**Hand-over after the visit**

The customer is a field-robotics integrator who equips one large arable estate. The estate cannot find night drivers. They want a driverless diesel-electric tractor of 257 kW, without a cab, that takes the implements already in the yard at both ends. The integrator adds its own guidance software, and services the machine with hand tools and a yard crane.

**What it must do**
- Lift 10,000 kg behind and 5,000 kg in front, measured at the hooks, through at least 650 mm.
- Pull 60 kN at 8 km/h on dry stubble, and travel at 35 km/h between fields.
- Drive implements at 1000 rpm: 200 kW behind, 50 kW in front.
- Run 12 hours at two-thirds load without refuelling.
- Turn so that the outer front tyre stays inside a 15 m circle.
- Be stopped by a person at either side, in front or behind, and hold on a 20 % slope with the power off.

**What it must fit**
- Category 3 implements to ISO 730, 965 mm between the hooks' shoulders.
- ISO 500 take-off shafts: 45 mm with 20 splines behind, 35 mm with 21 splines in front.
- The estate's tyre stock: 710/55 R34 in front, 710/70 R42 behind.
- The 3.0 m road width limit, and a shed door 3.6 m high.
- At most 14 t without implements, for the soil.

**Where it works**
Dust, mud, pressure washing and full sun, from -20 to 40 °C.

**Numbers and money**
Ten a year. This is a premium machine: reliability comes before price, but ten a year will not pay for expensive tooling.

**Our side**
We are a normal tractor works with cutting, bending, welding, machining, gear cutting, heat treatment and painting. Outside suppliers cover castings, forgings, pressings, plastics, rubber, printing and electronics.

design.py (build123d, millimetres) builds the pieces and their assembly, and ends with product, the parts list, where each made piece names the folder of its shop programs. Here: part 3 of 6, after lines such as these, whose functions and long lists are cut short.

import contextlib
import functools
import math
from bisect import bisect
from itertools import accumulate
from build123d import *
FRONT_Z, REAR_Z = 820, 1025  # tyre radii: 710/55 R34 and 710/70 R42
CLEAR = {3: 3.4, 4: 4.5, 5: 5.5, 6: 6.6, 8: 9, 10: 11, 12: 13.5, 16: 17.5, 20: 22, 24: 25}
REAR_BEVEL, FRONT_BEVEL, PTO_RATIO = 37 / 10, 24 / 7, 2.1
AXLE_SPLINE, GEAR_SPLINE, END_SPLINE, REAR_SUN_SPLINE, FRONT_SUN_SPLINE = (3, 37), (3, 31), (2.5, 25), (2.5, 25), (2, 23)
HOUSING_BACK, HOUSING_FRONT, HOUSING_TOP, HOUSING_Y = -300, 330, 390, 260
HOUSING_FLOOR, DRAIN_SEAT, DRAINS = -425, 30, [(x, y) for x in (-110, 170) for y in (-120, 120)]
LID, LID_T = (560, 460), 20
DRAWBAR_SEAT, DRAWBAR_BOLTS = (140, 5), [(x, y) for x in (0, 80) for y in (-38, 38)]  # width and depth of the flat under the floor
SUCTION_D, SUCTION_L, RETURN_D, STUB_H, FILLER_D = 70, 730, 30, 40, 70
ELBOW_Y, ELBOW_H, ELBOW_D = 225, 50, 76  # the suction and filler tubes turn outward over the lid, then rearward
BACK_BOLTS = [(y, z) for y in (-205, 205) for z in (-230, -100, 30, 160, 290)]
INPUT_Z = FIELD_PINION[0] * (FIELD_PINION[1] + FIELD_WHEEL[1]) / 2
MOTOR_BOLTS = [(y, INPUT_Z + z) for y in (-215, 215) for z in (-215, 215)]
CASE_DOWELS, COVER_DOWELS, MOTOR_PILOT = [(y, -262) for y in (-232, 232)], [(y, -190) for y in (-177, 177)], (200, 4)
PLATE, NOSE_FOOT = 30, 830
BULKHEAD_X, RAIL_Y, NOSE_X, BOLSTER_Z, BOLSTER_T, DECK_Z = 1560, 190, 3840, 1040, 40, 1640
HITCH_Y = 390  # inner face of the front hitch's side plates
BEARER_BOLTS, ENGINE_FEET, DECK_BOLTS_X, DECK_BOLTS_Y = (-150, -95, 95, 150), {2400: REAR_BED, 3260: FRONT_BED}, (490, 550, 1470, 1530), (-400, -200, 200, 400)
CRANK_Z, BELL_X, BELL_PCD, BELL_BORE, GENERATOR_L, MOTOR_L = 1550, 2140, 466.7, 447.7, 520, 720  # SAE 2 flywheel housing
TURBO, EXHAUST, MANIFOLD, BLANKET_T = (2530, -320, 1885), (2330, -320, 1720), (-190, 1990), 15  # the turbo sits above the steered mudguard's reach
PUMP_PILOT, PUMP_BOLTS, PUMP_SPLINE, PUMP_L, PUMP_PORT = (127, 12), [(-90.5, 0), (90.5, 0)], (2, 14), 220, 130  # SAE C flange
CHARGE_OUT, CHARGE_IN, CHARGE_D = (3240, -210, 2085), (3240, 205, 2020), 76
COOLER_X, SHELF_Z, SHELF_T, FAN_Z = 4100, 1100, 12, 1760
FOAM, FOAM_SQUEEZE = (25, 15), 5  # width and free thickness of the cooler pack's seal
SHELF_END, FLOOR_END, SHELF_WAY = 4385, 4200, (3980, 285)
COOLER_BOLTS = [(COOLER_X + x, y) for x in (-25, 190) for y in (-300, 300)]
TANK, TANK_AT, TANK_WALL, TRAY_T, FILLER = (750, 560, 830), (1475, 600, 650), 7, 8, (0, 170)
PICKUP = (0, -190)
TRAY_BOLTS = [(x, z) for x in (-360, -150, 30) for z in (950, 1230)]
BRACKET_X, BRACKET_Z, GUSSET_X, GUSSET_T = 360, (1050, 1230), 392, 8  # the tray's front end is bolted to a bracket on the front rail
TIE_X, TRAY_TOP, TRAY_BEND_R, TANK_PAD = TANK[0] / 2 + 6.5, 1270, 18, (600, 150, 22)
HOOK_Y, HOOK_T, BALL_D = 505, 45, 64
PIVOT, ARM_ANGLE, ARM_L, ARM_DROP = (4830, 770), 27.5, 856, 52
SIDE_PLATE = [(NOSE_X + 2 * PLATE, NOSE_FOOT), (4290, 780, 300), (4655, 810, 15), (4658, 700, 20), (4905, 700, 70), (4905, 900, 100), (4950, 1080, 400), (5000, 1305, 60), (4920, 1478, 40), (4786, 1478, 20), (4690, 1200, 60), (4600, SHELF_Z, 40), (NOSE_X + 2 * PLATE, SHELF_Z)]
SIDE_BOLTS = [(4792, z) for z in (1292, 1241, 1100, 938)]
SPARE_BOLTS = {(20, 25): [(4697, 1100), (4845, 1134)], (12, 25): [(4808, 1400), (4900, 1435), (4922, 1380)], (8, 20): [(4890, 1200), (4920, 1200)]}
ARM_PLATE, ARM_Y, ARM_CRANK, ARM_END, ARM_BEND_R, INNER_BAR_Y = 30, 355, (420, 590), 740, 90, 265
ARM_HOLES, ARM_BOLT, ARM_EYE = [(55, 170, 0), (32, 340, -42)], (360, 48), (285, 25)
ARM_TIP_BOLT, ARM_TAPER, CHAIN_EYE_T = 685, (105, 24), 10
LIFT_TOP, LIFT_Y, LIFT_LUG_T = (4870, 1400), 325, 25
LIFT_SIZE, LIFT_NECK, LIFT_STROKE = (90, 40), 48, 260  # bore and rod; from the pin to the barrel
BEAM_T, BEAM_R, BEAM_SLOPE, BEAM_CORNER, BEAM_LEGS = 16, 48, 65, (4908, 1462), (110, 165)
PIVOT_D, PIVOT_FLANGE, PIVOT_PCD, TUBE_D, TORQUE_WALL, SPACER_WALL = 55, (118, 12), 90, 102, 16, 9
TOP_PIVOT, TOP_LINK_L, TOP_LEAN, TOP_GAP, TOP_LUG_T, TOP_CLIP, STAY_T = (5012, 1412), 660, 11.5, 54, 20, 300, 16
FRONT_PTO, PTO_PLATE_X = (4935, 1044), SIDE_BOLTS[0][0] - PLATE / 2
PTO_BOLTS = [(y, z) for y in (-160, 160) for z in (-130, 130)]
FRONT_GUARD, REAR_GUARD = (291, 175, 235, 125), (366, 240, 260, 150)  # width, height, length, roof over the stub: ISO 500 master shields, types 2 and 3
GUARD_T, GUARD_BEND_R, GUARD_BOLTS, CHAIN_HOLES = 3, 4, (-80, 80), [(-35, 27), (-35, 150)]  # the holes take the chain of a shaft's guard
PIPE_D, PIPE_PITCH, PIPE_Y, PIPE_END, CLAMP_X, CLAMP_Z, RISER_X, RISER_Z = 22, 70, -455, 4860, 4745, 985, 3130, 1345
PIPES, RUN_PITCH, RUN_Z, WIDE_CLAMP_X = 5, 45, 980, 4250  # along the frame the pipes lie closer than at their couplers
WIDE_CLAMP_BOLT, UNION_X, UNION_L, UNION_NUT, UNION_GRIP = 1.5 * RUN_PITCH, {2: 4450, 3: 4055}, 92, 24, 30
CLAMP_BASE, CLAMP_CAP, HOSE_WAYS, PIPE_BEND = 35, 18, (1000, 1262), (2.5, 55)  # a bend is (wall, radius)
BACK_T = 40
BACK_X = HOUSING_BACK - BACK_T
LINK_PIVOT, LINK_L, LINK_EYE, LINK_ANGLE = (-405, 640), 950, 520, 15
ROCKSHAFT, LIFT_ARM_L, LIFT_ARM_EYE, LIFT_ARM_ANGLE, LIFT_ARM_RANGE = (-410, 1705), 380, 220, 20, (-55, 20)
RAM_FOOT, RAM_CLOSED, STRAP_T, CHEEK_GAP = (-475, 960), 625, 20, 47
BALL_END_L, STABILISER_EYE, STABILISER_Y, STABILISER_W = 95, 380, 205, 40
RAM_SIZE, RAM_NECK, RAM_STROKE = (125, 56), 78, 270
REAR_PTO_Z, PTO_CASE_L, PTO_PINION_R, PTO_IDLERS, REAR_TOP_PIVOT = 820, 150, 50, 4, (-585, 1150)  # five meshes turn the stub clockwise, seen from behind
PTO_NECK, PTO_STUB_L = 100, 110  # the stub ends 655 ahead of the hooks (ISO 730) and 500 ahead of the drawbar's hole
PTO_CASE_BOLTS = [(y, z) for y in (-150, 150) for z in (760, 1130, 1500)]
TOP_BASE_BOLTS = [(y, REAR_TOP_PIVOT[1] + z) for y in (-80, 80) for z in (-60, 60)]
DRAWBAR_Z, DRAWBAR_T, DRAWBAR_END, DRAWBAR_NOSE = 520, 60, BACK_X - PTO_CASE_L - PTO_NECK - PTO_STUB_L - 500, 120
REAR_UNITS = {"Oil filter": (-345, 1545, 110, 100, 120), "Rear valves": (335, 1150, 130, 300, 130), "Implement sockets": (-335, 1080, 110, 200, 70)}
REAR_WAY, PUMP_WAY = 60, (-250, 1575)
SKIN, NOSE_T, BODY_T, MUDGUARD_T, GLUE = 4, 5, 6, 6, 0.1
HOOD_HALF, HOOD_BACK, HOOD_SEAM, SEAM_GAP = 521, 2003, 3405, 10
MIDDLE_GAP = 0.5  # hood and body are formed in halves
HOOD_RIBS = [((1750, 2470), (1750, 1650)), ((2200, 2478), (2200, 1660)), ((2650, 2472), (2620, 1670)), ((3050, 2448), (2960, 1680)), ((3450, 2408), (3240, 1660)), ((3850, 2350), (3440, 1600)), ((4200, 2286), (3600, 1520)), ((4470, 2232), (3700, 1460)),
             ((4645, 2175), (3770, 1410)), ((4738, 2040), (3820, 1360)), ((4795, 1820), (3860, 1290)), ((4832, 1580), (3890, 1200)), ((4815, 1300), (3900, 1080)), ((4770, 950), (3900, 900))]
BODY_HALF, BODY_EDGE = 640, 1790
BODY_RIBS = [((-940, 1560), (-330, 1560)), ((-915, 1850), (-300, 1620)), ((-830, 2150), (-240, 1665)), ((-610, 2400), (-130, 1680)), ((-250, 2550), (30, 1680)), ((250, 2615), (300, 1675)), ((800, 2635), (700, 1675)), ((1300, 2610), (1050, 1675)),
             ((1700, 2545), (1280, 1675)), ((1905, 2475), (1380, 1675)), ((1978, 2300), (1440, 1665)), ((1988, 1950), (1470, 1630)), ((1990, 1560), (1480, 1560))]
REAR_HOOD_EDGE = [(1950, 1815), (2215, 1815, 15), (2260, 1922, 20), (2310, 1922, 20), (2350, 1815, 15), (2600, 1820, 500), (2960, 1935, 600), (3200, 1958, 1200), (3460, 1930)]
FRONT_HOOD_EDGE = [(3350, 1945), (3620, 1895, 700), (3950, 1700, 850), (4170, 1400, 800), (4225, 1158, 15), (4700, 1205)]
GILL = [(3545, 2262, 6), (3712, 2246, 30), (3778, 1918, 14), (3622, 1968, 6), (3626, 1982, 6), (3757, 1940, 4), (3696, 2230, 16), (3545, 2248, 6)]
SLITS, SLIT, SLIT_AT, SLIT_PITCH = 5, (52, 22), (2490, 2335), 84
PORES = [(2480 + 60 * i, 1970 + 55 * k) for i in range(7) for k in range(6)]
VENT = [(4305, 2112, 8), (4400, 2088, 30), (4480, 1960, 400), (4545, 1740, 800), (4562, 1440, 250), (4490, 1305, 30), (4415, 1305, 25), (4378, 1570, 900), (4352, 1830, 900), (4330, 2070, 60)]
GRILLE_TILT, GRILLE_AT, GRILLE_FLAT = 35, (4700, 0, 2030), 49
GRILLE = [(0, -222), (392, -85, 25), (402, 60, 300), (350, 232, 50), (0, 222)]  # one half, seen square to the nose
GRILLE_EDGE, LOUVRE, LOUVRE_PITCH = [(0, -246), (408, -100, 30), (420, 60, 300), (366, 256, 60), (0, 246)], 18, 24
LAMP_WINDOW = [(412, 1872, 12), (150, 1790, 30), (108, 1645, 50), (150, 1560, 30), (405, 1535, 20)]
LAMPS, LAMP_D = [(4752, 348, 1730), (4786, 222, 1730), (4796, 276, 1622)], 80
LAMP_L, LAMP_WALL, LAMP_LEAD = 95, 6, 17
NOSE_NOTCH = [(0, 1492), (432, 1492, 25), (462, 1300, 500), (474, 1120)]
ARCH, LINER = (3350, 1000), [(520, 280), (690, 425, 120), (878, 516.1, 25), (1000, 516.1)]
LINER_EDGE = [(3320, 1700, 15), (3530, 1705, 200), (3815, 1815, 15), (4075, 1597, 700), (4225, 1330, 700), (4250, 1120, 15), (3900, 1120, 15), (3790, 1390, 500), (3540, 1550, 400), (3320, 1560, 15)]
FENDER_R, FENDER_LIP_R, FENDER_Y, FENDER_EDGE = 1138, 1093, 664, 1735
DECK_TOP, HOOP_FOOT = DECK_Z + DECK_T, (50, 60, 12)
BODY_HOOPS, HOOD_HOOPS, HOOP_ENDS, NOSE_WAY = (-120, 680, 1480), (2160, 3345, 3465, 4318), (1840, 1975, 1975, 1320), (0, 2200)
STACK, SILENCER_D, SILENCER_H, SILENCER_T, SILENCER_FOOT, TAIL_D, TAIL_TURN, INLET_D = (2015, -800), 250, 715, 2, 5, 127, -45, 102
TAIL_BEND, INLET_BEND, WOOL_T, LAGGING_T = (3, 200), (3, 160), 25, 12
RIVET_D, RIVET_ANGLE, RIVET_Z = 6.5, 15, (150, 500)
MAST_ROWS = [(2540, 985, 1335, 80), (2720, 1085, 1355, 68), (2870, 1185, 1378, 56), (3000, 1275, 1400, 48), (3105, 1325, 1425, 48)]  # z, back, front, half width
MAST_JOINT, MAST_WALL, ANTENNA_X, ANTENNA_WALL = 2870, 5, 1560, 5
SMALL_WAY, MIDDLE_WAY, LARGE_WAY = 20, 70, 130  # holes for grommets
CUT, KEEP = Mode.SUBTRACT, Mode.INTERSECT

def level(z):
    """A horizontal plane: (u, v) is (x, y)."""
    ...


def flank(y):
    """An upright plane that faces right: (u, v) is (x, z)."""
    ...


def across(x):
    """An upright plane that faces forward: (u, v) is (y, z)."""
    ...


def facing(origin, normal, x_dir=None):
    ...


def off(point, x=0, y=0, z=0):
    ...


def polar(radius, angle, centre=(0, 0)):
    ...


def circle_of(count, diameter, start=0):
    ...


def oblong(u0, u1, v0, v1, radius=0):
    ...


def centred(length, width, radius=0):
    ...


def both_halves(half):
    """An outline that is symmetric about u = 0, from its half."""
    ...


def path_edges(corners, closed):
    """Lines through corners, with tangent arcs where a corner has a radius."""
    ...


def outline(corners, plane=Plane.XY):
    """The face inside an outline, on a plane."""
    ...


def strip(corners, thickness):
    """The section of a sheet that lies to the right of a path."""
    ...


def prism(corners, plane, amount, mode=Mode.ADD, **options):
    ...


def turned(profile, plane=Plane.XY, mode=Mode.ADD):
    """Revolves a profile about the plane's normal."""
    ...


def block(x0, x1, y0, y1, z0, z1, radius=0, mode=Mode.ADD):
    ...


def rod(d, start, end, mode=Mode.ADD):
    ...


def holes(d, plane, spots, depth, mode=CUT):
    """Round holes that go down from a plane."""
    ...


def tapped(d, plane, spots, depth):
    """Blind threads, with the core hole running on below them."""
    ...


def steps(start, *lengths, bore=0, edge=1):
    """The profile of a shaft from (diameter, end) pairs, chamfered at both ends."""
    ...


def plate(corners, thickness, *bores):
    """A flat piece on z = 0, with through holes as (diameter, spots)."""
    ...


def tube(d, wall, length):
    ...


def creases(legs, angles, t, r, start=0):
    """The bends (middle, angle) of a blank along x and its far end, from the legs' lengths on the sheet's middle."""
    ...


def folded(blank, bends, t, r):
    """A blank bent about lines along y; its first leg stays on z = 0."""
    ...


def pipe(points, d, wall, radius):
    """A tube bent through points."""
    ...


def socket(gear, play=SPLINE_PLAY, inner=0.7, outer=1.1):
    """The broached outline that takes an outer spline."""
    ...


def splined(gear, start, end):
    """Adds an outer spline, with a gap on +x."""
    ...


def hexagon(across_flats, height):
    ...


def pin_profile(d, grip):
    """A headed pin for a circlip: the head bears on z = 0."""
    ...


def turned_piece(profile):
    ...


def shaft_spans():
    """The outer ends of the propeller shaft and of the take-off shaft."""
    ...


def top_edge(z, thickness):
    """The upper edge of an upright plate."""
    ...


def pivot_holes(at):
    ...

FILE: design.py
def make_side_plate():
    return plate(SIDE_PLATE, PLATE, *pivot_holes(PIVOT), (40, [LIFT_TOP]), (CLEAR[20], SIDE_BOLTS), *((d, spots) for (d, _), spots in SPARE_BOLTS.items()),
                 (8, [spot for way in (-1, 1) for spot in ((CLAMP_X, CLAMP_Z + way * PIPE_PITCH / 2), (WIDE_CLAMP_X, RUN_Z + way * WIDE_CLAMP_BOLT))]))


def beam_bends():
    return creases(BEAM_LEGS, [-BEAM_SLOPE], BEAM_T, BEAM_R, -BEAM_LEGS[0])


def beam_blank():
    return oblong(-BEAM_LEGS[0], beam_bends()[1], -HITCH_Y, HITCH_Y)


def make_top_beam():
    return folded(beam_blank(), beam_bends()[0], BEAM_T, BEAM_R)


def on_beam(down, out):
    """A point down the beam's sloping face and out from the middle of its thickness."""
    return polar(out, 90 - BEAM_SLOPE, polar(down, -BEAM_SLOPE, BEAM_CORNER))


def make_lift_lug():
    """Welded under the beam, inboard of each cylinder."""
    x, z = BEAM_CORNER[0] - BEAM_LEGS[0] + 5, BEAM_CORNER[1] - BEAM_T / 2
    corner = BEAM_CORNER[0] - BEAM_T / 2 * math.tan(math.radians(BEAM_SLOPE / 2))
    return plate([(x, z), (corner, z, BEAM_R + 2), on_beam(130, -BEAM_T / 2), (x + 5, LIFT_TOP[1] - 62, 30)], LIFT_LUG_T, (40, [LIFT_TOP]))


def make_top_link_lug():
    return plate([on_beam(42, BEAM_T / 2), on_beam(152, BEAM_T / 2), on_beam(135, 118) + (35,), on_beam(50, 118) + (35,)], TOP_LUG_T, (32, [TOP_PIVOT]))


def top_clip(pivot, lean):
    """The hole of a stowed top link's clip."""
    return polar(52, 180 - lean, polar(TOP_CLIP, 90 - lean, pivot))


def make_front_stay():
    (x, z), top = top_clip(TOP_PIVOT, TOP_LEAN), BEAM_CORNER[1] + BEAM_T / 2
    return plate([(4812, top), (4870, top), (4935, 1520, 80), (x + 22, z - 12, 14), (x + 4, z + 24, 14), (x - 30, z + 8, 14), (4905, 1545, 120)], STAY_T, (CLEAR[12], [(x, z)]))


def make_top_link():
    """Category 3 turnbuckle link along x, with ball ends and a clip for stowing."""
    with BuildPart() as link:
        turned([(0, 30), (19, 30), (19, 95), (25, 95), (28, 150), (28, TOP_LINK_L - 190), (25, TOP_LINK_L - 130), (31, TOP_LINK_L - 130), (31, TOP_LINK_L - 112), (19, TOP_LINK_L - 112), (22, TOP_LINK_L - 30), (0, TOP_LINK_L - 30)], Plane.YZ)
        for x, d in ((0, 84), (TOP_LINK_L, 112)):
            turned([(0, -20), (d / 2, -20, 12), (d / 2, 20, 12), (0, 20)], facing((x, 0, 0), (0, 1, 0)))
            rod(52, (x, -25.5, 0), (x, 25.5, 0))
            rod(32, (x, -30, 0), (x, 30, 0), CUT)
        prism([(TOP_CLIP - 25, 0), (TOP_CLIP + 25, 0), (TOP_CLIP + 20, 72, 15), (TOP_CLIP - 20, 72, 15)], flank(-STAY_T / 2), 10)
        holes(CLEAR[12], flank(-30), [(TOP_CLIP, 52)], 30)
        prism([(TOP_LINK_L + 5, 45), (TOP_LINK_L + 42, 30), (TOP_LINK_L + 52, 112, 10), (TOP_LINK_L + 22, 118, 10)], flank(9), 18)  # release lever
    return link.part


def make_clip_pin():
    """A detent pin with a ring to pull it by; its head bears on z = 0."""
    with BuildPart() as pin:
        turned(steps(-40, (11.9, 0), (18, 9)))
        turned(oblong(13, 15.5, -1.25, 1.25, 1.2), facing((0, 0, 20), (0, 1, 0)))
    return pin.part


def make_top_link_pin():
    return turned_piece(pin_profile(31.75, TOP_GAP + 2 * TOP_LUG_T))


def arm_bends():
    run, rise = ARM_CRANK[1] - ARM_CRANK[0], HOOK_Y - ARM_Y - ARM_PLATE / 2
    angle = math.degrees(math.atan2(rise, run))
    return creases([ARM_CRANK[0], math.hypot(run, rise), ARM_END - ARM_CRANK[1]], [angle, -angle], ARM_PLATE, ARM_BEND_R)


def arm_root():
    """The part of the outline that the arms and inner bars share, about the pivot."""
    return [(385, 72), (275, 112, 150), (60, 82, 200), (-75, 72, 68), (-75, -72, 68), (220, -96, 300), (385, -76)]


def arm_blank(way):
    end, (run, rise) = arm_bends()[1], ARM_TAPER
    return [(c[0], way * c[1], *c[2:]) for c in arm_root() + [(end - run, -76), (end, rise - 76), (end, 72 - rise), (end - run, 72)]]


def arm_tip_face():
    return HOOK_Y - ARM_Y + ARM_PLATE / 2


def make_chain_eye():
    """Welded under an arm's tip, along v = 0."""
    return plate([(-18, 0), (-18, -56, 17.9), (18, -56, 17.9), (18, 0)], CHAIN_EYE_T, (18, [(0, -36)]))


def hitch_arm(way):
    with BuildPart() as arm:
        add(folded(arm_blank(way), arm_bends()[0], ARM_PLATE, ARM_BEND_R))
        for d, u, v in [(PIVOT_D + 5, 0, 0), (40, *ARM_EYE), (CLEAR[20], *ARM_BOLT), *ARM_HOLES]:
            holes(d, level(ARM_PLATE), [(u, way * v)], ARM_PLATE)
        holes(12, level(arm_tip_face()), [(ARM_TIP_BOLT, 0)], ARM_PLATE)
    return arm.part


def make_right_arm():
    return hitch_arm(1)


def make_left_arm():
    return hitch_arm(-1)


def make_inner_bar():
    return plate([(400, 72, 25), *arm_root()[1:-1], (400, -76, 60)], ARM_PLATE, (TUBE_D + 0.4, [(0, 0)]), (40, [ARM_EYE]), (20, [ARM_BOLT]))


def make_arm_spacer():
    return tube(40, SPACER_WALL, ARM_Y - INNER_BAR_Y - ARM_PLATE)


def make_front_torque_tube():
    return tube(TUBE_D, TORQUE_WALL, 2 * ARM_Y)


def make_hook():
    """Weld-on hook; the ball's middle is the origin."""
    back = ARM_END - ARM_L
    with BuildPart() as hook:
        prism([(back, -58), (-20, -74, 70), (76, -66, 66), (80, 52, 18), (36, 58, 14), (BALL_D / 2, -BALL_D / 2, 31.9), (-BALL_D / 2, -BALL_D / 2, 31.9), (-36, 62, 10), (-70, 112, 22), (back, 108, 20)], level(-HOOK_T / 2), HOOK_T)
        prism([(-60, 28), (-16, 30, 4), (-18, 44, 4), (-60, 70)], level(-10), 20)
        holes(14, level(HOOK_T / 2 + 3), [(-78, 70), (-92, 35)], HOOK_T + 6, Mode.ADD)
    return hook.part


def make_pivot_pin():
    with BuildPart() as pin:
        turned(steps(-PIVOT_FLANGE[1], (PIVOT_FLANGE[0], 0), (PIVOT_D - 0.06, PLATE + CHEEK_GAP), edge=2))
        holes(CLEAR[12], Plane.XY, circle_of(4, PIVOT_PCD, 45), PIVOT_FLANGE[1])
    return pin.part


def lift_grips():
    """Of the front cylinders' upper and lower pins."""
    return PLATE + 2 * (HITCH_Y - LIFT_Y) + LIFT_LUG_T, ARM_Y + ARM_PLATE - INNER_BAR_Y


def make_upper_lift_pin():
    return turned_piece(pin_profile(40, lift_grips()[0]))


def make_lower_lift_pin():
    return turned_piece(pin_profile(40, lift_grips()[1]))


def cylinder_ports(bore, start, stroke):
    """The mouths of the ports at the cap's end and at the rod's end."""
    return [Pos(x, 0, -bore / 2 - 20) for x in (start + 45, start + stroke + 31)]


def cylinder_barrel(bore, rod_d, start, stroke, eye):
    """Along x from the pin, which lies along y."""
    end = start + 15 + 36 + stroke + 40
    with BuildPart() as barrel:
        turned([(0, start), (bore / 2 + 7.5, start, 6), (bore / 2 + 7.5, end, 3), (rod_d / 2 + 0.05, end), (rod_d / 2 + 0.05, end - 40), (bore / 2 + 0.05, end - 40), (bore / 2 + 0.05, start + 15), (0, start + 15)], Plane.YZ)
        rod(80, (0, -eye / 2, 0), (0, eye / 2, 0))
        block(0, start + 1, -22, 22, -32, 32)
        rod(40, (0, -eye, 0), (0, eye, 0), CUT)
        for mouth in cylinder_ports(bore, start, stroke):
            rod(28, mouth.position + Vector(0, 0, 18), mouth.position)
    return barrel.part


def cylinder_rod(bore, rod_d, length, eye, slot=0, throat=0):
    """Runs back along -x from its pin to the piston."""
    with BuildPart() as ram:
        rod(bore, (-length, 0, 0), (36 - length, 0, 0))
        rod(rod_d, (-length, 0, 0), (-throat - 20, 0, 0))
        rod(80, (0, -eye / 2, 0), (0, eye / 2, 0))
        if slot:
            block(-throat - 22, 0, -eye / 2, eye / 2, -40, 40)
            block(-throat, 50, -slot / 2, slot / 2, -50, 50, mode=CUT)
        rod(40, (0, -eye, 0), (0, eye, 0), CUT)
    return ram.part


def lift_foot():
    """The front cylinders' pin in the arm."""
    return polar(math.hypot(*ARM_EYE), ARM_ANGLE + math.degrees(math.atan2(ARM_EYE[1], ARM_EYE[0])), PIVOT)


def make_lift_barrel():
    return cylinder_barrel(*LIFT_SIZE, LIFT_NECK, LIFT_STROKE, 2 * (HITCH_Y - LIFT_Y) - 2)


def make_lift_rod():
    return cylinder_rod(*LIFT_SIZE, math.dist(LIFT_TOP, lift_foot()) - LIFT_NECK - 15 - 4, ARM_Y - INNER_BAR_Y - ARM_PLATE - 2)


def make_takeoff_plate():
    with BuildPart() as carrier:
        add(plate(oblong(-HITCH_Y, HITCH_Y, FRONT_PTO[1] - 160, SIDE_BOLTS[0][1] + 28), PLATE, (252, [(0, FRONT_PTO[1])]), (16, [(y, FRONT_PTO[1] + z) for y, z in PTO_BOLTS]), (50, [(way * LIFT_Y, z) for way in (-1, 1) for z in HOSE_WAYS])))
        for way in (-1, 1):
            tapped(20, facing((way * HITCH_Y, 0, PLATE / 2), (way, 0, 0), (0, 1, 0)), [(z, 0) for _, z in SIDE_BOLTS], 34)
    return carrier.part


def make_shelf():
    """It carries the coolers, and ties the side plates' tops to the back plate."""
    return plate(oblong(NOSE_X + 2 * PLATE, SHELF_END, -HITCH_Y - PLATE, HITCH_Y + PLATE), SHELF_T, (12, COOLER_BOLTS), (MIDDLE_WAY, [SHELF_WAY]), (CLEAR[10], foot_bolts(HOOD_HOOPS[3])))


def make_hitch_floor():
    """It leads the side plates' thrust to the knees of the rails."""
    return plate(oblong(NOSE_X + 2 * PLATE, FLOOR_END, -HITCH_Y, HITCH_Y), SHELF_T)


def guard_bends(size):
    width, height, *_ = size
    return creases([height - GUARD_T / 2, width - GUARD_T, height - GUARD_T / 2], [90, 90], GUARD_T, GUARD_BEND_R, -height)


def guard_blank(size):
    (_, height, length, _), end = size, guard_bends(size)[1]
    return [(-height, 0, 8), (end, 0, 8), (end, length, 85), (-height, length, 85)]


def takeoff_guard(size):
    """One cheek lies on z = 0, the roof on x = 0, and y runs away from the gearbox."""
    with BuildPart() as guard:
        add(folded(guard_blank(size), guard_bends(size)[0], GUARD_T, GUARD_BEND_R))
        holes(CLEAR[10], across(0), [(18, size[0] / 2 + z) for z in GUARD_BOLTS], GUARD_T)
        holes(CLEAR[12], level(size[0]), CHAIN_HOLES, size[0])
    return guard.part


def make_front_guard():
    return takeoff_guard(FRONT_GUARD)


def make_rear_guard():
    return takeoff_guard(REAR_GUARD)


def pipe_route(k):
    """Pipe 0 is the lowest. Three go to the couplers; the upper two rise under the hood's sill to the lift cylinders."""
    x, low, end = RISER_X + (k - 2) * RUN_PITCH, RUN_Z + (k - 2) * RUN_PITCH, CLAMP_Z + (k - 1) * PIPE_PITCH
    side, run = -RAIL_Y - PLATE, low + 200
    route = [(x, side - CLAMP_BASE, RISER_Z + 30), (x, side - CLAMP_BASE, run), (3310 + 15 * k, side - 14, run), (3655 + 12 * k, side - 14, low), (3825, PIPE_Y, low)]
    if k < 3:
        return route + [(4330, PIPE_Y, low), (4690, PIPE_Y, end), (PIPE_END, PIPE_Y, end)]
    knee = 4375 - 20 * k
    return route + [(knee, PIPE_Y, low), (knee + 1160 - low, PIPE_Y, 1160)]


def union_place(k):
    """The middle of a pipe's union; z runs forward along the pipe."""
    a, b = next((Vector(a), Vector(b)) for a, b in zip(pipe_route(k), pipe_route(k)[1:]) if b[0] > UNION_X[k])
    return facing(a + (b - a) * ((UNION_X[k] - a.X) / (b.X - a.X)), b - a, LEFT)


def pipe_length(k, front=False):
    """The route of a pipe, or of its length behind or ahead of its union."""
    if k not in UNION_X:
        return pipe_route(k)
    end = tuple(union_place(k).offset((UNION_L / 2 + UNION_NUT - UNION_GRIP) * (1 if front else -1)).origin)
    return [end, *(p for p in pipe_route(k) if p[0] > end[0])] if front else [*(p for p in pipe_route(k) if p[0] < end[0]), end]


def make_oil_pipe(k, front=False):
    return pipe(pipe_length(k, front), PIPE_D, *PIPE_BEND)


def make_union():
    """About z, with its middle at the origin."""
    end, stop = UNION_L / 2, UNION_L / 2 + UNION_NUT - UNION_GRIP
    return turned_piece([(PIPE_D / 2, -end), (18, -end), (18, end), (PIPE_D / 2, end), (PIPE_D / 2, stop), (8.5, stop), (8.5, -stop), (PIPE_D / 2, -stop)])


def make_pipe_clamp(height, count, pitch):
    """Half a clamp for pipes along x; it parts on z = 0, and its bolts pass inside the outer pipes."""
    outer = (count - 1) * pitch / 2
    with BuildPart() as half:
        block(-16, 16, -outer - 22, outer + 22, 0, height, 4)
        holes(PIPE_D, across(20), [(k * pitch - outer, 0) for k in range(count)], 40)
        holes(CLEAR[8], level(height), [(0, way * (outer - pitch / 2)) for way in (-1, 1)], height)
    return half.part


def make_coupler():
    with BuildPart() as coupler:
        hexagon(36, 26)
        turned([(0, 26), (15, 26), (15, 40), (20, 44), (20, 82), (0, 82)])
        holes(PIPE_D, level(16), [(0, 0)], 16)
        holes(12.5, level(82), [(0, 0)], 82)
    return coupler.part


def make_dust_cap(d):
    return turned_piece([(19.5, 0), (d / 2, 0, 2), (d / 2, 0.75 * d, d / 4), (0, 0.75 * d), (0, 16), (19.5, 16)])


# ======== Rear hitch


def rear_plate_ways():
    """Holes for tubes, hoses and cables, as (diameter, spots)."""
    spouts = [(way * ELBOW_Y, CRANK_Z + pump_inlet()[1]) for way in (-1, 1)]
    return (110, [(0, CRANK_Z)]), (ELBOW_D + 14, spouts), (REAR_WAY, [PUMP_WAY, *((way * HOOK_Y, 1360) for way in (-1, 1)), *(unit[:2] for unit in REAR_UNITS.values())])


def make_rear_plate():
    half = [(0, DRAWBAR_Z + DRAWBAR_T), (HOOK_Y + 70, DRAWBAR_Z + DRAWBAR_T, 10), (HOOK_Y + 70, DECK_Z, 5), (0, DECK_Z)]
    with BuildPart() as back:
        add(plate(both_halves(half)[1:], BACK_T, (CLEAR[20], [(y, REAR_Z + z) for y, z in BACK_BOLTS]), (16, PTO_CASE_BOLTS), (12, [spot for name in REAR_UNITS for spot in rear_unit_bolts(name)]), *rear_plate_ways()))
        tapped(12, top_edge(DECK_Z, BACK_T), [(y, 0) for y in DECK_BOLTS_Y], 24)
    return back.part


def cheek_foot():
    return [(BACK_X, 1015), (BACK_X, LINK_PIVOT[1] - 60), (-470, LINK_PIVOT[1] - 60, 55), (-470, 700, 40), (-400, 770, 60), (-400, 860, 60), (RAM_FOOT[0] - 55, 905, 40), (RAM_FOOT[0] - 55, 1015, 50)]


def make_inner_cheek():
    return plate(cheek_foot(), PLATE, (40, [LINK_PIVOT, RAM_FOOT]))


def make_outer_cheek():
    top = ROCKSHAFT[1] + 75
    return plate([*cheek_foot()[1:], (-395, 1015, 30), (-395, 1560, 60), (ROCKSHAFT[0] - 75, 1640, 60), (ROCKSHAFT[0] - 75, top, 65), (BACK_X, top, 65)], PLATE, (40, [LINK_PIVOT, RAM_FOOT]), *pivot_holes(ROCKSHAFT))


def make_drawbar():
    """Welded under the rear plate; its nose is bolted under the axle's housing, which takes the pull and the tongue load's moment."""
    half = [(DRAWBAR_NOSE, 75, 20), (-150, 85, 100), (-260, 170, 40), (-400, 170, 40), (DRAWBAR_END + 90, 55, 200), (DRAWBAR_END - 55, 55, 54)]
    return plate(half + [(u, -v, r) for u, v, r in half[::-1]], DRAWBAR_T, (40, [(DRAWBAR_END, 0)]), (CLEAR[20], DRAWBAR_BOLTS))


def drawbar_pad_t():
    return REAR_Z + HOUSING_FLOOR + DRAWBAR_SEAT[1] - DRAWBAR_Z - DRAWBAR_T


def make_drawbar_pad():
    return plate(oblong(-40, DRAWBAR_NOSE - 8, 5 - DRAWBAR_SEAT[0] / 2, DRAWBAR_SEAT[0] / 2 - 5, 12), drawbar_pad_t(), (CLEAR[20], DRAWBAR_BOLTS))


def make_lift_arm():
    half = [(-66, 66, 64), (60, 66, 300), (LIFT_ARM_L + 44, 40, 38)]
    return plate(half + [(u, -v, r) for u, v, r in half[::-1]], HOOK_T, (PIVOT_D + 5, [(0, 0)]), (40, [(LIFT_ARM_EYE, 0), (LIFT_ARM_L, 0)]))


def make_rockshaft():
    return tube(TUBE_D, TORQUE_WALL, 2 * HOOK_Y - HOOK_T)


def make_lower_link():
    """A ball end is welded to its root, and a hook to its tip."""
    end = LINK_L - ARM_L + ARM_END
    half = [(BALL_END_L, 50), (LINK_EYE, 72, 900), (end, 52)]
    return plate(half + [(c[0], -c[1], *c[2:]) for c in half[::-1]], HOOK_T, (40, [(STABILISER_EYE, 0), (LINK_EYE, 0)]))


def make_ball_end():
    """It lets a lower link sway and twist; its ball is drawn as one with its eye."""
    with BuildPart() as end:
        prism([(-50, -50, 49), (BALL_END_L, -50), (BALL_END_L, 50), (-50, 50, 49)], level(5), HOOK_T - 10)
        block(BALL_END_L - 20, BALL_END_L, -50, 50, 0, HOOK_T)
        turned([(0, 0), (26, 0), (32, 6), (32, HOOK_T - 6), (26, HOOK_T), (0, HOOK_T)])
        holes(40, level(HOOK_T), [(0, 0)], HOOK_T)
    return end.part


def make_stabiliser_lug():
    """Its pin is in line with the lower link's."""
    x, z = LINK_PIVOT
    return plate([(BACK_X, z - 55), (BACK_X, z + 75), (x - 48, z + 45, 44), (x - 48, z - 45, 44)], HOOK_T, (40, [LINK_PIVOT]))

def make_stabiliser():
    """A turnbuckle from that lug to the lower link, which limits the sway; both pins lie along z."""
    far = Vector(STABILISER_EYE, 0, HOOK_Y - HOOK_T / 2 - STABILISER_Y - HOOK_T - STABILISER_W - 1)
    ends = Vector(50, 0, 0), off(far, -50)
    with BuildPart() as strut:
        for eye, end in zip((Vector(), far), ends):
            rod(80, off(eye, z=-STABILISER_W / 2), off(eye, z=STABILISER_W / 2))
            block(*sorted((eye.X, 1.4 * end.X - 0.4 * eye.X)), -22, 22, eye.Z - STABILISER_W / 2, eye.Z + STABILISER_W / 2)
        rod(33, *ends)
        rod(54, *(ends[0] + (ends[1] - ends[0]) * share for share in (0.22, 0.78)))
        holes(40, level(far.Z + STABILISER_W), [(0, 0), (far.X, 0)], far.Z + 2 * STABILISER_W)
    return strut.part


def rear_hitch_pins():
    """The lift rod's lower and upper pin, and the cylinder's pin in the lift arm."""
    return polar(LINK_EYE, 180 - LINK_ANGLE, LINK_PIVOT), polar(LIFT_ARM_L, 180 - LIFT_ARM_ANGLE, ROCKSHAFT), polar(LIFT_ARM_EYE, 180 - LIFT_ARM_ANGLE, ROCKSHAFT)


def make_levelling_rod():
    """A turnbuckle with a fork at each end, along x from its lower pin; it is drawn at its middle length, as one piece."""
    length, throat = math.dist(*rear_hitch_pins()[:2]), 125
    with BuildPart() as lift:
        turned(steps(throat, (42, 0.3 * length), (68, 0.7 * length), (42, length - throat)), Plane.YZ)
        for x, way in ((0, 1), (length, -1)):
            prism([(x - way * 42, -40, 39), (x + way * (throat + 30), -40, 15), (x + way * (throat + 30), 40, 15), (x - way * 42, 40, 39)], flank(0), strap_grip() / 2, both=True)
            block(x - throat, x + throat, -CHEEK_GAP / 2, CHEEK_GAP / 2, -50, 50, mode=CUT)
            rod(40, (x, -50, 0), (x, 50, 0), CUT)
    return lift.part


def make_cheek_pin():
    return turned_piece(pin_profile(40, CHEEK_GAP + 2 * PLATE))


def strap_grip():
    return HOOK_T + 2 * STRAP_T + 1


def make_strap_pin():
    return turned_piece(pin_profile(40, strap_grip()))


def make_ram_barrel():
    return cylinder_barrel(*RAM_SIZE, RAM_NECK, RAM_STROKE, HOOK_T)


def make_ram_rod():
    return cylinder_rod(*RAM_SIZE, RAM_CLOSED - RAM_NECK - 15, strap_grip(), CHEEK_GAP, 140)


def top_base_x():
    return BACK_X - PTO_CASE_L


def make_top_link_base():
    return plate(oblong(-105, 105, REAR_TOP_PIVOT[1] - 85, REAR_TOP_PIVOT[1] + 190, 15), TOP_LUG_T, (CLEAR[16], TOP_BASE_BOLTS))


def make_rear_top_lug():
    (x, z), base = REAR_TOP_PIVOT, top_base_x() - TOP_LUG_T
    return plate([(base, z - 70), (base, z + 70), (x - 42, z + 40, 35), (x - 42, z - 40, 35)], TOP_LUG_T, (32, [REAR_TOP_PIVOT]))


def rear_clip():
    x, z = top_clip((0, 0), 3 * TOP_LEAN)
    return REAR_TOP_PIVOT[0] - x, REAR_TOP_PIVOT[1] + z


def make_rear_stay():
    (x, z), base = rear_clip(), top_base_x() - TOP_LUG_T
    return plate([(base, z - 160), (base, z - 95), (x + 5, z + 26, 14), (x - 22, z + 6, 12), (x - 2, z - 24, 14)], STAY_T, (CLEAR[12], [(x, z)]))


# ======== Power plant and take-offs: bought units in the tractor's axes, about their shafts


def barrel(*lengths, start=0, bore=0, mode=Mode.ADD):
    """A stepped round body about x."""
    turned(steps(start, *lengths, bore=bore, edge=2), Plane.YZ, mode)


def engine_bolts(x):
    return [(x + dx, way * (RAIL_Y + PLATE / 2)) for dx in (-25, 25) for way in (-1, 1)]


def turbine(more, start):
    """The turbine with its inlet and its outlet elbow, grown by more, about the turbo's axis."""
    back, _, drop = Vector(EXHAUST) - Vector(TURBO)
    manifold = Vector(70, MANIFOLD[0] - TURBO[1], MANIFOLD[1] - TURBO[2])
    with BuildPart() as hot:
        with BuildSketch(facing((back + start, 0, drop), AHEAD)):
            Circle(62 + more)
        sweep(path=Plane.XZ * Wire(path_edges([(back + start, drop), (back + 95, drop, 80), (back + 135, 0, 80), (30, 0)], False)))
        turned([(0, 15 - more), (108 + more, 15 - more, 30), (108 + more, 120 + more, 30), (0, 120 + more)], Plane.YZ)
        if not more:
            rod(80, (70, 20, 0), manifold)
    return hot.part


def make_turbine_blanket():
    """Laced round the turbine and its outlet, it keeps their glow from the hood."""
    with BuildPart() as blanket:
        add(turbine(BLANKET_T, 28))
        add(turbine(0.1, 0), mode=CUT)
        rod(102, (100, 0, 0), (150, 0, 0), CUT)
        rod(82, (70, 20, 0), (70, MANIFOLD[0] - TURBO[1], MANIFOLD[1] - TURBO[2]), CUT)
    return blanket.part


def make_diesel():
    """Inline six; the flywheel housing's face is x = 0. Seen only in part."""
    exhaust = MANIFOLD[1] - CRANK_Z
    with BuildPart() as engine:
        prism(both_halves([(0, -395), (140, -395, 30), (150, -170), (176, -160), (176, 110), (135, 230), (135, 420), (160, 430), (160, 540), (118, 545), (110, 630, 35), (0, 630)])[1:], across(120), 1070)
        barrel((500, 120))
        for x, bed in ENGINE_FEET.items():
            block(x - BELL_X - 48, x - BELL_X + 48, -RAIL_Y - 40, RAIL_Y + 40, bed - CRANK_Z, bed - CRANK_Z + 24, 8)
            holes(CLEAR[16], level(bed - CRANK_Z + 24), [(u - BELL_X, y) for u, y in engine_bolts(x)], 24)
        rod(84, (340, MANIFOLD[0], exhaust), (1050, MANIFOLD[0], exhaust))  # exhaust manifold
        x, y, z = TURBO[0] - BELL_X, TURBO[1], TURBO[2] - CRANK_Z
        add(Pos(x, y, z) * turbine(0, 0))
        turned([(0, 110), (50, 110), (50, 170), (112, 175, 30), (112, 260, 30), (55, 270), (55, 330), (0, 330)], facing((x, y, z), (1, 0, 0)))  # compressor
        holes(INLET_D + 0.2, facing(off(EXHAUST, -BELL_X, 0, -CRANK_Z), (-1, 0, 0)), [(0, 0)], 30)
        rod(210, (x + 260, y + 5, 660), (x + 710, y + 5, 660))  # air cleaner, with its duct to the compressor
        rod(96, (x + 322, y, z - 20), (x + 322, y, 660))
        rod(CHARGE_D, (x + 218, y + 10, z), (x + 218, CHARGE_OUT[1], CHARGE_OUT[2] - CRANK_Z))
        rod(CHARGE_D + 8, (x + 170, CHARGE_OUT[1], CHARGE_OUT[2] - CRANK_Z), Vector(CHARGE_OUT) - Vector(BELL_X, 0, CRANK_Z))
        block(700, 1040, -290, -130, 130, 300, 25)  # injection pump
        for k in range(6):
            rod(22, (735 + 54 * k, -245, 300), (735 + 54 * k, -245, 350))
        for x in (770, 900, 1010):
            rod(96, (x, -245, -10), (x, -245, 131))  # filters
        rod(150, (990, 235, 250), (1195, 235, 250))  # alternator
        block(1020, 1120, 120, 235, 215, 285)
        rod(110, (330, CHARGE_IN[1], CHARGE_IN[2] - CRANK_Z), Vector(CHARGE_IN) - Vector(BELL_X, 0, CRANK_Z))  # charge air
        rod(170, (1190, 0, 330), (1240, 0, 330))  # water pump
        barrel((BELL_BORE, 100), start=-3, mode=CUT)
        barrel((90.2, 1200), mode=CUT)
        holes(10, facing((0, 0, 0), (-1, 0, 0), (0, -1, 0)), circle_of(12, BELL_PCD, 15), 22)
    return engine.part


def make_crankshaft():
    """With its flywheel and damper; z runs forward."""
    with BuildPart() as crank:
        turned(steps(25, (410, 99.8), (90, 1190.2), (240, 1250), edge=2))
        prism(socket(END_SPLINE), level(25), 65, CUT)
    return crank.part


def make_generator_stator():
    """Its flange lies on x = 0, its body behind."""
    with BuildPart() as stator:
        barrel((400, 40 - GENERATOR_L), (430, -16), (500, 0), (BELL_BORE - 0.1, 6), start=-GENERATOR_L)
        block(-400, -200, -110, 110, 180, 290, 15)
        barrel((72, 50 - GENERATOR_L), (281, 10), start=-GENERATOR_L - 10, mode=CUT)
        holes(CLEAR[10], across(0), circle_of(12, BELL_PCD, 15), 16)
    return stator.part


def make_generator_rotor():
    """Its nose is splined into the flywheel; its tail drives the rear take-off."""
    end = -GENERATOR_L - 10
    with BuildPart() as rotor:
        turned(steps(end - 20, (56, end), (71.9, 50.1 - GENERATOR_L), (280, -60), (90, 25)))
        splined(END_SPLINE, end - 90, end - 20)
        splined(END_SPLINE, 25, 85)
    return rotor.part


def make_traction_stator():
    with BuildPart() as stator:
        prism(centred(512, 512, 30), Plane.YZ, 25)
        rod(MOTOR_PILOT[0] - 0.05, (0.5 - MOTOR_PILOT[1], 0, 0), (0, 0, 0))
        barrel((490, MOTOR_L - 50), (430, MOTOR_L), start=20)
        block(300, 520, 130, 245, 150, 265, 12)
        barrel((90.1, 60), (301, MOTOR_L - 60), (90.1, MOTOR_L - 15), start=-10, mode=CUT)
        holes(CLEAR[20], across(25), [(y, z - INPUT_Z) for y, z in MOTOR_BOLTS], 25)
    return stator.part


def make_traction_rotor():
    with BuildPart() as rotor:
        turned(steps(2, (90, 60.1), (300, MOTOR_L - 60.1), (90, MOTOR_L - 20)))
        prism(socket(END_SPLINE), Plane.XY, 90, CUT)
    return rotor.part


def guard_seat(roof, x=0):
    """The rim that carries a take-off guard, on a gearbox face at x."""
    prism([(x - 20, 60), (x, 60), (x, roof - 26), (x + 36, roof - 26), (x + 36, roof), (x - 20, roof)], flank(110), 220)
    holes(10, level(roof), [(x + 18, y) for y in GUARD_BOLTS], 20)


def takeoff_stub(d, splines, length, gear, groove, neck=0):
    """ISO 500 stub along z, on a spindle that runs back into its gearbox; the shaft's lock drops into the groove, given as (from the end, floor, radius)."""
    back, floor, radius = groove
    with BuildPart() as stub:
        turned(steps(-90, (gear, -30), (59.9, neck + 10), (d, neck + length)))
        add(Solid.make_torus(floor / 2 + radius, radius, level(neck + length - back)), mode=CUT)
        extrude([outline([(d / 2 - 2.4, -0.5), (d / 2 + 1, -2.2), (d / 2 + 1, 2.2), (d / 2 - 2.4, 0.5)], level(neck + 25).rotated((0, 0, 360 * (k + 0.5) / splines))) for k in range(splines)], length, mode=CUT)
    return stub.part


def make_front_takeoff_motor():
    """The gearbox face is x = 0."""
    flange = PTO_PLATE_X + PLATE - FRONT_PTO[0]
    with BuildPart() as unit:
        barrel((210, flange - 380), (250, flange), start=flange - 410)
        prism(centred(365, 305, 25), across(flange), 20)
        barrel((260, -50), (220, 0), start=flange + 10)
        guard_seat(FRONT_GUARD[3])
        barrel((84, -29.9), (60, 10), start=-90.2, mode=CUT)
        holes(CLEAR[16], across(flange + 20), PTO_BOLTS, 20)
    return unit.part


def make_front_takeoff_stub():
    return takeoff_stub(35, 21, 100, 80, (25.5, 29.3, 6.7))


def takeoff_train():
    """Pitch radius and height over the stub of each gear in the rear take-off, from the stub up."""
    rise, wheel = CRANK_Z - REAR_PTO_Z, PTO_PINION_R * PTO_RATIO
    idler = (rise - wheel - PTO_PINION_R) / (2 * PTO_IDLERS)
    return [(wheel, 0), *((idler, wheel + (2 * k + 1) * idler) for k in range(PTO_IDLERS)), (PTO_PINION_R, rise)]


def make_rear_takeoff_case():
    """Seen from behind: its rear face is x = 0 and its stub is the axis."""
    rise = CRANK_Z - REAR_PTO_Z
    with BuildPart() as case:
        prism(oblong(-125, 125, -125, rise + 90, 100), across(-PTO_CASE_L), PTO_CASE_L)
        prism(oblong(-173, 173, -100, rise - 20, 20), across(-PTO_CASE_L), 18)
        barrel((170, PTO_NECK - 30), (220, PTO_NECK), start=-10)
        guard_seat(REAR_GUARD[3], PTO_NECK)
        prism(oblong(-110, 110, -110, rise + 70, 90), across(-90.1), 60.2, CUT)
        barrel((60, PTO_NECK + 10), start=-110, mode=CUT)
        holes(PUMP_PILOT[0], across(0), [(0, rise)], PUMP_PILOT[1] + 1)
        holes(36, across(0), [(0, rise)], 20)
        holes(16, across(0), [(y, rise) for y, _ in PUMP_BOLTS], 26)
        holes(40.1, across(-20), [(0, z) for _, z in takeoff_train()[1:-1]], 90)
        holes(70.1, across(-20), [(0, rise)], PTO_CASE_L)
        holes(CLEAR[16], across(18 - PTO_CASE_L), [(y, z - REAR_PTO_Z) for y, z in PTO_CASE_BOLTS], 18)
        holes(16, across(0), [(y, z - REAR_PTO_Z) for y, z in TOP_BASE_BOLTS], 26)
    return case.part


def make_takeoff_idler():
    return turned_piece(steps(-109, (40, -90), (2 * takeoff_train()[1][0] - 0.5, -30), (40, -21)))


def make_rear_takeoff_input():
    """z runs forward from the case's rear face."""
    front = shaft_spans()[1][0] - top_base_x()
    with BuildPart() as drive:
        turned(steps(21, (70, 30), (2 * PTO_PINION_R - 0.5, 90), (70, front), (56, front + 20)))
        splined(END_SPLINE, front + 20, front + 90)
        prism(socket(PUMP_SPLINE), level(21), 45, CUT)
    return drive.part


def make_rear_takeoff_stub():
    return takeoff_stub(45, 20, PTO_STUB_L, 2 * takeoff_train()[0][0] - 0.5, (38, 37.2, 8.4), PTO_NECK)


def pump_inlet():
    """In line with the suction tube's spout, as (x, y, z) of the pump."""
    return -ELBOW_Y, REAR_Z + HOUSING_TOP + LID_T + ELBOW_H - CRANK_Z, PUMP_PORT - 50


def make_hydraulic_pump():
    """Its flange lies on z = 0; x is to the tractor's right, and y up."""
    knee = off(pump_inlet(), z=50)
    with BuildPart() as pump:
        prism(centred(212, 130, 30), Plane.XY, 18)
        prism(centred(140, 126, 25), level(18), PUMP_L - 18)
        block(-30, 30, 63, 88, 90, 190, 6)  # load-sensing regulator
        rod(PUMP_PILOT[0] - 0.05, (0, 0, -PUMP_PILOT[1]), (0, 0, 0))
        rod(ELBOW_D - 2, (-50, -10, PUMP_PORT), knee)
        rod(ELBOW_D, off(knee, z=42), pump_inlet())
        rod(64, pump_inlet(), off(knee, z=30), CUT)
        turned(steps(-PUMP_PILOT[1] - 1, (35.1, 59.9), (100.2, 150)), mode=CUT)
        holes(CLEAR[16], level(18), PUMP_BOLTS, 18)
    return pump.part


def make_pump_shaft():
    """z runs forward from the pump's flange."""
    with BuildPart() as drive:
        turned(steps(-149.9, (100, -60), (35, 20)))
        splined(PUMP_SPLINE, 20, 62)
    return drive.part


def rear_unit_bolts(name):
    y, z, _, height, _ = REAR_UNITS[name]
    return [(y, z + way * (height / 2 + 16)) for way in (-1, 1)]


def make_rear_unit(name, d, length, spots):
    """It lies on z = 0; its bowl, couplers or sockets stand on its back."""
    _, z, width, height, depth = REAR_UNITS[name]
    with BuildPart() as case:
        prism(centred(width, height + 60, 10), Plane.XY, 10)
        prism(centred(width, height, 10), level(10), depth - 10)
        holes(d, level(depth + length), spots, length, Mode.ADD)
        holes(CLEAR[12], level(10), [(0, v - z) for _, v in rear_unit_bolts(name)], 10)
    return case.part


def make_cooler_pack():
    """Engine, charge air, oil and electronics coolers with the fan's shroud and a duct to the nose hoop; stands on z = 0."""
    fan, bolts = FAN_Z - SHELF_Z - SHELF_T, [(x - COOLER_X, y) for x, y in COOLER_BOLTS]
    with BuildPart() as pack:
        block(-45, 215, -340, 340, 0, 8)
        block(0, 170, -400, 400, 8, 1050, 12)
        prism(cooler_window(FOAM[0]), across(170), duct_end() - 170)
        prism(cooler_window(), across(160), 100, CUT)
        holes(26, level(100), bolts, 50)  # a driver reaches the bolts through the duct's sill
        for y in (-130, 130):
            block(159, 170, y - 8, y + 8, 80, 980)
        turned(oblong(338, 346, -135, 0), facing((0, 0, fan), (1, 0, 0)))
        rod(130, (-45, 0, fan), (0, 0, fan))
        rod(30.1, (-45, 0, fan), (-5, 0, fan), CUT)
        holes(CLEAR[12], level(8), bolts, 8)
        extrude([outline(oblong(y - 1.5, y + 1.5, *(fan + way * math.sqrt(342 ** 2 - y ** 2) for way in (-1, 1))), across(-135)) for y in range(-329, 330, 14)], 4)  # finger guard
    return pack.part


def cooler_window(more=0):
    """The cores' face, as (y, z) over the shelf."""
    return oblong(-370 - more, 370 + more, 90 - more, 970 + more)


def duct_end():
    return HOOD_HOOPS[3] - COOLER_X - FOAM[1] + FOAM_SQUEEZE


def make_cooler_seal():
    """It closes the gap between the cooler pack and the nose hoop, so that the fan draws outside air only. Drawn free; the hoop squeezes it by a third."""
    with BuildPart() as frame:
        prism(cooler_window(FOAM[0]), across(duct_end()), FOAM[1])
        prism(cooler_window(), across(duct_end()), FOAM[1], CUT)
    return frame.part


def make_fan():
    with BuildPart() as fan:
        turned([(0, -125), (95, -125, 15), (95, -46), (15, -46), (15, -6), (0, -6)])
        for k in range(9):
            prism([(85, -25), (325, -48, 15), (325, 48, 15), (85, 25)], Plane(Rot(0, 0, 40 * k) * Pos(0, 0, -88) * Rot(32, 0, 0)), 4)
    return fan.part


def make_fuel_tank():
    outside, room = tank_body(0), tank_body(TANK_WALL)
    with BuildPart() as tank:
        add(outside)
        add(room, mode=CUT)
        holes(FILLER_D, level(TANK[2]), [FILLER, PICKUP], TANK_WALL + 1)
    return tank.part


def tank_body(inset):
    """Parted at half its height."""
    with BuildPart() as tank:
        prism(centred(TANK[0] - 2 * inset, TANK[1] - 2 * inset, 80 - inset), level(TANK[2] / 2), TANK[2] / 2 - inset, both=True)
        fillet(tank.edges().group_by(Axis.Z)[0] + tank.edges().group_by(Axis.Z)[-1], 40 - inset)
    return tank.part


def make_filler_cap():
    """A rubber bung, 3% larger than its hole, with a bead that snaps in under the tank's wall."""
    r = FILLER_D / 2
    return turned_piece([(0, -22), (r - 2, -22), (r + 3, -12), (r + 1, -8), (r + 1, 0), (52, 0), (52, 28, 8), (0, 32)])


def make_fuel_pickup():
    with BuildPart() as pickup:
        add(make_filler_cap())
        rod(16, (0, 0, TANK_WALL + 15 - TANK[2]), (0, 0, 0))
    return pickup.part


def tray_bends():
    """The upright leg is first, and x runs down it from its top edge."""
    return creases([TRAY_TOP - TANK_AT[2] + TRAY_T / 2, TANK_AT[1] + TANK[1] / 2 + 0.5 - HOUSING_Y - PLATE, 90], [90, 90], TRAY_T, TRAY_BEND_R)


def tray_blank():
    return oblong(0, tray_bends()[1], -TIE_X - 25, TIE_X + 25, 15)


def bracket_bolts():
    return [(BRACKET_X, z) for z in BRACKET_Z]


def make_tray_bracket():
    """It fills the gap between the front rail and the tray's front end."""
    low, high = BRACKET_Z
    return plate(oblong(-35, 35, low - 35, high + 35, 6), HOUSING_Y - RAIL_Y, (16, [(0, z) for z in BRACKET_Z]))


def make_tray_gusset():
    """Welded into each end of a tray; (u, v) is (out from its wall, up from its floor)."""
    reach, height, corner = TANK_AT[1] + TANK[1] / 2 - HOUSING_Y - PLATE - 50, TRAY_TOP - TANK_AT[2] - 20, TRAY_BEND_R + 5
    return plate([(corner, 0), (reach, 0), (reach, 20), (20, height), (0, height), (0, corner)], GUSSET_T)


def tank_tray(way):
    floor = TRAY_TOP - TANK_AT[2]
    with BuildPart() as tray:
        add(folded(tray_blank(), tray_bends()[0], TRAY_T, TRAY_BEND_R))
        holes(CLEAR[16], level(TRAY_T), [(TRAY_TOP - z, way * x) for x, z in TRAY_BOLTS + bracket_bolts()], TRAY_T)
        holes(CLEAR[12], across(floor + TRAY_T), [(x, TANK_AT[1] - HOUSING_Y - PLATE) for x in (-TIE_X, TIE_X)], TRAY_T)
    return tray.part


def make_right_tray():
    return tank_tray(1)


def make_left_tray():
    return tank_tray(-1)


def make_tank_pad():
    return plate(centred(*TANK_PAD[:2]), TANK_PAD[2])


def make_tank_bar():
    return plate(centred(2 * TIE_X + 50, 70, 10), 12, (CLEAR[12], [(-TIE_X, 0), (TIE_X, 0)]))


def rivet_seats():
    """Two rivets hold the liner in the silencer's shell."""
    return [facing((*polar(SILENCER_D / 2, RIVET_ANGLE), z), (*polar(1, RIVET_ANGLE), 0)) for z in RIVET_Z]


def make_rivet():
    """As set: its shank fills the hole."""
    r, end = RIVET_D / 2 + 0.02, -SILENCER_T - WOOL_T - 2
    return turned_piece([(0, end), (r, end), (r, 0), (8, 0), (8, 0.6), (4, 2.4), (0, 2.4)])


def make_silencer_shell():
    """Rolled and seam welded; the inlet faces +y."""
    inlet = EXHAUST[2] - DECK_TOP - SILENCER_FOOT
    with BuildPart() as shell:
        turned(oblong(SILENCER_D / 2 - SILENCER_T, SILENCER_D / 2, 0, SILENCER_H))
        rod(INLET_D + 0.4, (0, 0, inlet), (0, SILENCER_D, inlet), CUT)
        for seat in rivet_seats():
            holes(RIVET_D, seat, [(0, 0)], SILENCER_T + 1)
    return shell.part


# ======== Bodywork, in the tractor's axes. Panels are drawn for the right side and mirrored.


@functools.cache
def former(ribs, half, fullness):
    """The inside of a right-hand panel: sections that shrink from the centre line along each rib."""
    depth = sum(math.dist(*rib) for rib in ribs) / len(ribs)
    fine = [(-40, 0)] + [(half * math.sin(t) ** (2 / fullness), 1 - math.cos(t) ** (2 / fullness)) for t in (k * math.pi / 4000 for k in range(2000))]
    run = [0]
    for a, b in zip(fine, fine[1:]):
        run.append(run[-1] + math.hypot(b[0] - a[0], (b[1] - a[1]) * depth))
    sections = []
    for k in range(24):
        s = 0.97 * run[-1] * k / 23
        i = max(n for n, r in enumerate(run) if r <= s)
        y, part = (a + (b - a) * (s - run[i]) / (run[i + 1] - run[i]) for a, b in zip(fine[i], fine[i + 1]))
        part += 0.03 * y / depth * (1 - part)  # draft
        points = [Vector(a[0] + part * (b[0] - a[0]), -y, a[1] + part * (b[1] - a[1])) for a, b in ribs]
        corner = Vector(points[0].X + 1, -y, points[-1].Z - 1)
        sections.append(Wire([Edge.make_spline(points, parameters=list(range(len(points)))), Edge.make_line(points[-1], corner), Edge.make_line(corner, points[0])]))
    return Solid.make_loft(sections)


def hood_former():
    return former(tuple(HOOD_RIBS), HOOD_HALF, 5)


def body_former():
    return former(tuple(BODY_RIBS), BODY_HALF, 5.5)


@functools.cache
def outer_face(solid):
    return max((f for f in solid.faces() if f.geom_type != GeomType.PLANE), key=lambda f: f.position_at(0.5, 0.5).Z + f.area / 1e3)


@functools.cache
def hood_skin(thickness):
    """A sheet that lies on the hood's former, or with a negative thickness one that lines the hood."""
    return Solid.thicken(outer_face(hood_former()), thickness)


def on_side(shape, way):
    return shape if way < 0 else mirror(shape, Plane.XZ)


def slit_outlines():
    return [[(u + SLIT_AT[0] + k * SLIT_PITCH + v, v + SLIT_AT[1] - 3 * k, 7) for u, v, _ in centred(*SLIT)] for k in range(SLITS)]


def grille_plane():
    return facing(GRILLE_AT, (math.cos(math.radians(GRILLE_TILT)), 0, math.sin(math.radians(GRILLE_TILT))), (0, 1, 0))


def rightward(corners):
    return [(-c[0], *c[1:]) for c in corners]


def hood_cuts(front):
    """The waste that the router takes from a right-hand panel, as (plane, outline); each is cut from the plane outward."""
    if not front:
        return [(flank(-300), c) for c in [REAR_HOOD_EDGE + [(3460, 1700), (1950, 1700)], *slit_outlines()]]
    return [(flank(-300), FRONT_HOOD_EDGE + [(4700, 1000), (3350, 1000)]), (flank(-300), GILL), (flank(-300), VENT),
            (across(4560), rightward([(-40, NOSE_NOTCH[0][1]), *NOSE_NOTCH[1:], (-40, NOSE_NOTCH[-1][1])])), (across(4560), rightward(LAMP_WINDOW)),
            (grille_plane().offset(-250), both_halves(GRILLE))]


@functools.cache
def hood_panel(front):
    start, end = (HOOD_SEAM + SEAM_GAP / 2, 5000) if front else (HOOD_BACK, HOOD_SEAM - SEAM_GAP / 2)
    with BuildPart() as panel:
        add(hood_skin(NOSE_T if front else SKIN))
        block(start, end, -600, -MIDDLE_GAP / 2, 1140 if front else 1800, 2600, mode=KEEP)
        for plane, corners in hood_cuts(front):
            prism(corners, plane, 500, CUT)
        if not front:
            holes(12, flank(-600), PORES, 300)
    return panel.part


def make_right_front_hood():
    return hood_panel(True)


def make_left_front_hood():
    return on_side(hood_panel(True), 1)


def make_right_rear_hood():
    return hood_panel(False)


def make_left_rear_hood():
    return on_side(hood_panel(False), 1)


def grille_edge():
    return both_halves(GRILLE_EDGE)


def slot(start, end):
    """The face of a louvre slot between the tips of its round ends."""
    a, b = Vector(*start), Vector(*end)
    along = (b - a).normalized() * LOUVRE / 2
    aside = along.rotate(Axis.Z, 90)
    ends = [Edge.make_three_point_arc(tip + way * (along + aside), tip, tip + way * (along - aside)) for tip, way in ((a, 1), (b, -1))]
    return Face(Wire([*ends, *(Edge.make_line(p @ 1, q @ 0) for p, q in (ends, ends[::-1]))]))


def grille_slots():
    """The upright slots of its right half, seen square to the nose; they leave 63% of the window open."""
    ends = lambda u: ((-205 - 0.35 * u, 35), (42, 205 - max(-u - 300, 0)))
    return [slot((u, low), (u, high)) for u in range(-LOUVRE_PITCH // 2, -375, -LOUVRE_PITCH) for low, high in ends(u)]


def make_grille():
    """Formed like the hood, and set back behind its window; z is square to the nose."""
    with BuildPart() as grille:
        add(grille_plane().to_local_coords(hood_skin(-SKIN)))
        prism([(-c[0], *c[1:]) for c in GRILLE_EDGE], level(-250), GRILLE_FLAT + 250, KEEP)  # the flat is for it to lie on while it is routed
        extrude([level(-250) * face for face in grille_slots()], 500, mode=CUT)
        mirror(about=Plane.YZ)
    return grille.part


def vent_edge():
    """The black panel behind the side vent runs on below the hood as its sill."""
    return [(4328, 2135, 8), (4430, 2105, 40), (4570, 1770, 500), (4588, 1400, 200), (4600, 1165, 10), (4300, 1120, 10), (4300, 1235, 8), (4345, 1290, 20), (4345, 1600, 900), (4328, 1850, 900)]


def vent_slots():
    return [slot((4405 - (z - 1500) * 0.06, z), (4530 - max(z - 1700, 0) * 0.3, z)) for z in range(1420, 2001, LOUVRE_PITCH)]


@functools.cache
def make_right_vent():
    with BuildPart() as vent:
        add(hood_skin(-SKIN))
        prism(vent_edge(), flank(-300), 300, KEEP)
        extrude([flank(-300) * face for face in vent_slots()], 300, mode=CUT)
    return vent.part


def make_left_vent():
    return on_side(make_right_vent(), 1)


@functools.cache
def make_right_lamp_housing():
    floor = facing((4712, -260, 1700), (1, -0.36, 0.2))
    with BuildPart() as pocket:
        prism(rightward(LAMP_WINDOW), across(4560), 400)
        split(bisect_by=floor)
    with BuildPart() as housing:
        add(hood_former().moved(Pos(-GLUE, GLUE / 2, 0)))
        prism(rightward([(422, 1886, 15), (140, 1800, 35), (96, 1645, 55), (140, 1548, 35), (416, 1523, 25)]), across(4560), 400, KEEP)
        split(bisect_by=floor.offset(-4))
        add(pocket.part, mode=CUT)
        for x, y, z in LAMPS:
            rod(LAMP_D + 20, (x - LAMP_L - LAMP_WALL, -y, z), (x - 8.5, -y, z))
        for x, y, z in LAMPS:
            rod(LAMP_D + 0.6, (x - LAMP_L, -y, z), (x, -y, z), CUT)
            holes(CLEAR[8], across(x), [(-y, z), (-y, z - LAMP_LEAD)], 2 * LAMP_L)
    return housing.part


def make_left_lamp_housing():
    return on_side(make_right_lamp_housing(), 1)


def make_headlamp():
    return turned_piece([(0, -LAMP_L - 16), (4, -LAMP_L - 16), (4, -LAMP_L), (25, -LAMP_L), (LAMP_D / 2, -70), (LAMP_D / 2, -8), (LAMP_D / 2 + 3, -8), (LAMP_D / 2 + 3, -3), (28, 3, 60), (0, 6)])


def arch_plane():
    return facing((ARCH[0], 0, ARCH[1]), (0, -1, 0), (1, 0, 0))


@functools.cache
def make_right_liner():
    with BuildPart() as liner:
        turned(strip(LINER[::-1], SKIN), arch_plane())
        prism(LINER_EDGE, flank(-200), 400, KEEP)
    return liner.part


def make_left_liner():
    return on_side(make_right_liner(), 1)


@functools.cache
def make_right_body_shell():
    with BuildPart() as shell:
        add(Solid.thicken(outer_face(body_former()), BODY_T))
        block(-1000, 2100, -700, -MIDDLE_GAP / 2, BODY_EDGE, 2800, mode=KEEP)
        holes(20, level(2700), [(x, -25) for x in (MAST_ROWS[0][2] - 120, ANTENNA_X)], 200)  # cable ways
    return shell.part


def make_left_body_shell():
    return on_side(make_right_body_shell(), 1)


def fender_line(edge):
    """The underside across the fender as (radius, outward), from the body to the lip."""
    r = FENDER_R
    return [(r + 98, FENDER_Y - 30), (r + 98, 705, 30), (r + 46, 765, 40), (r + 46, edge - 215, 40), (r, edge - 160, 40), (r, edge - 32, 30), (r - 70, edge + 8)]
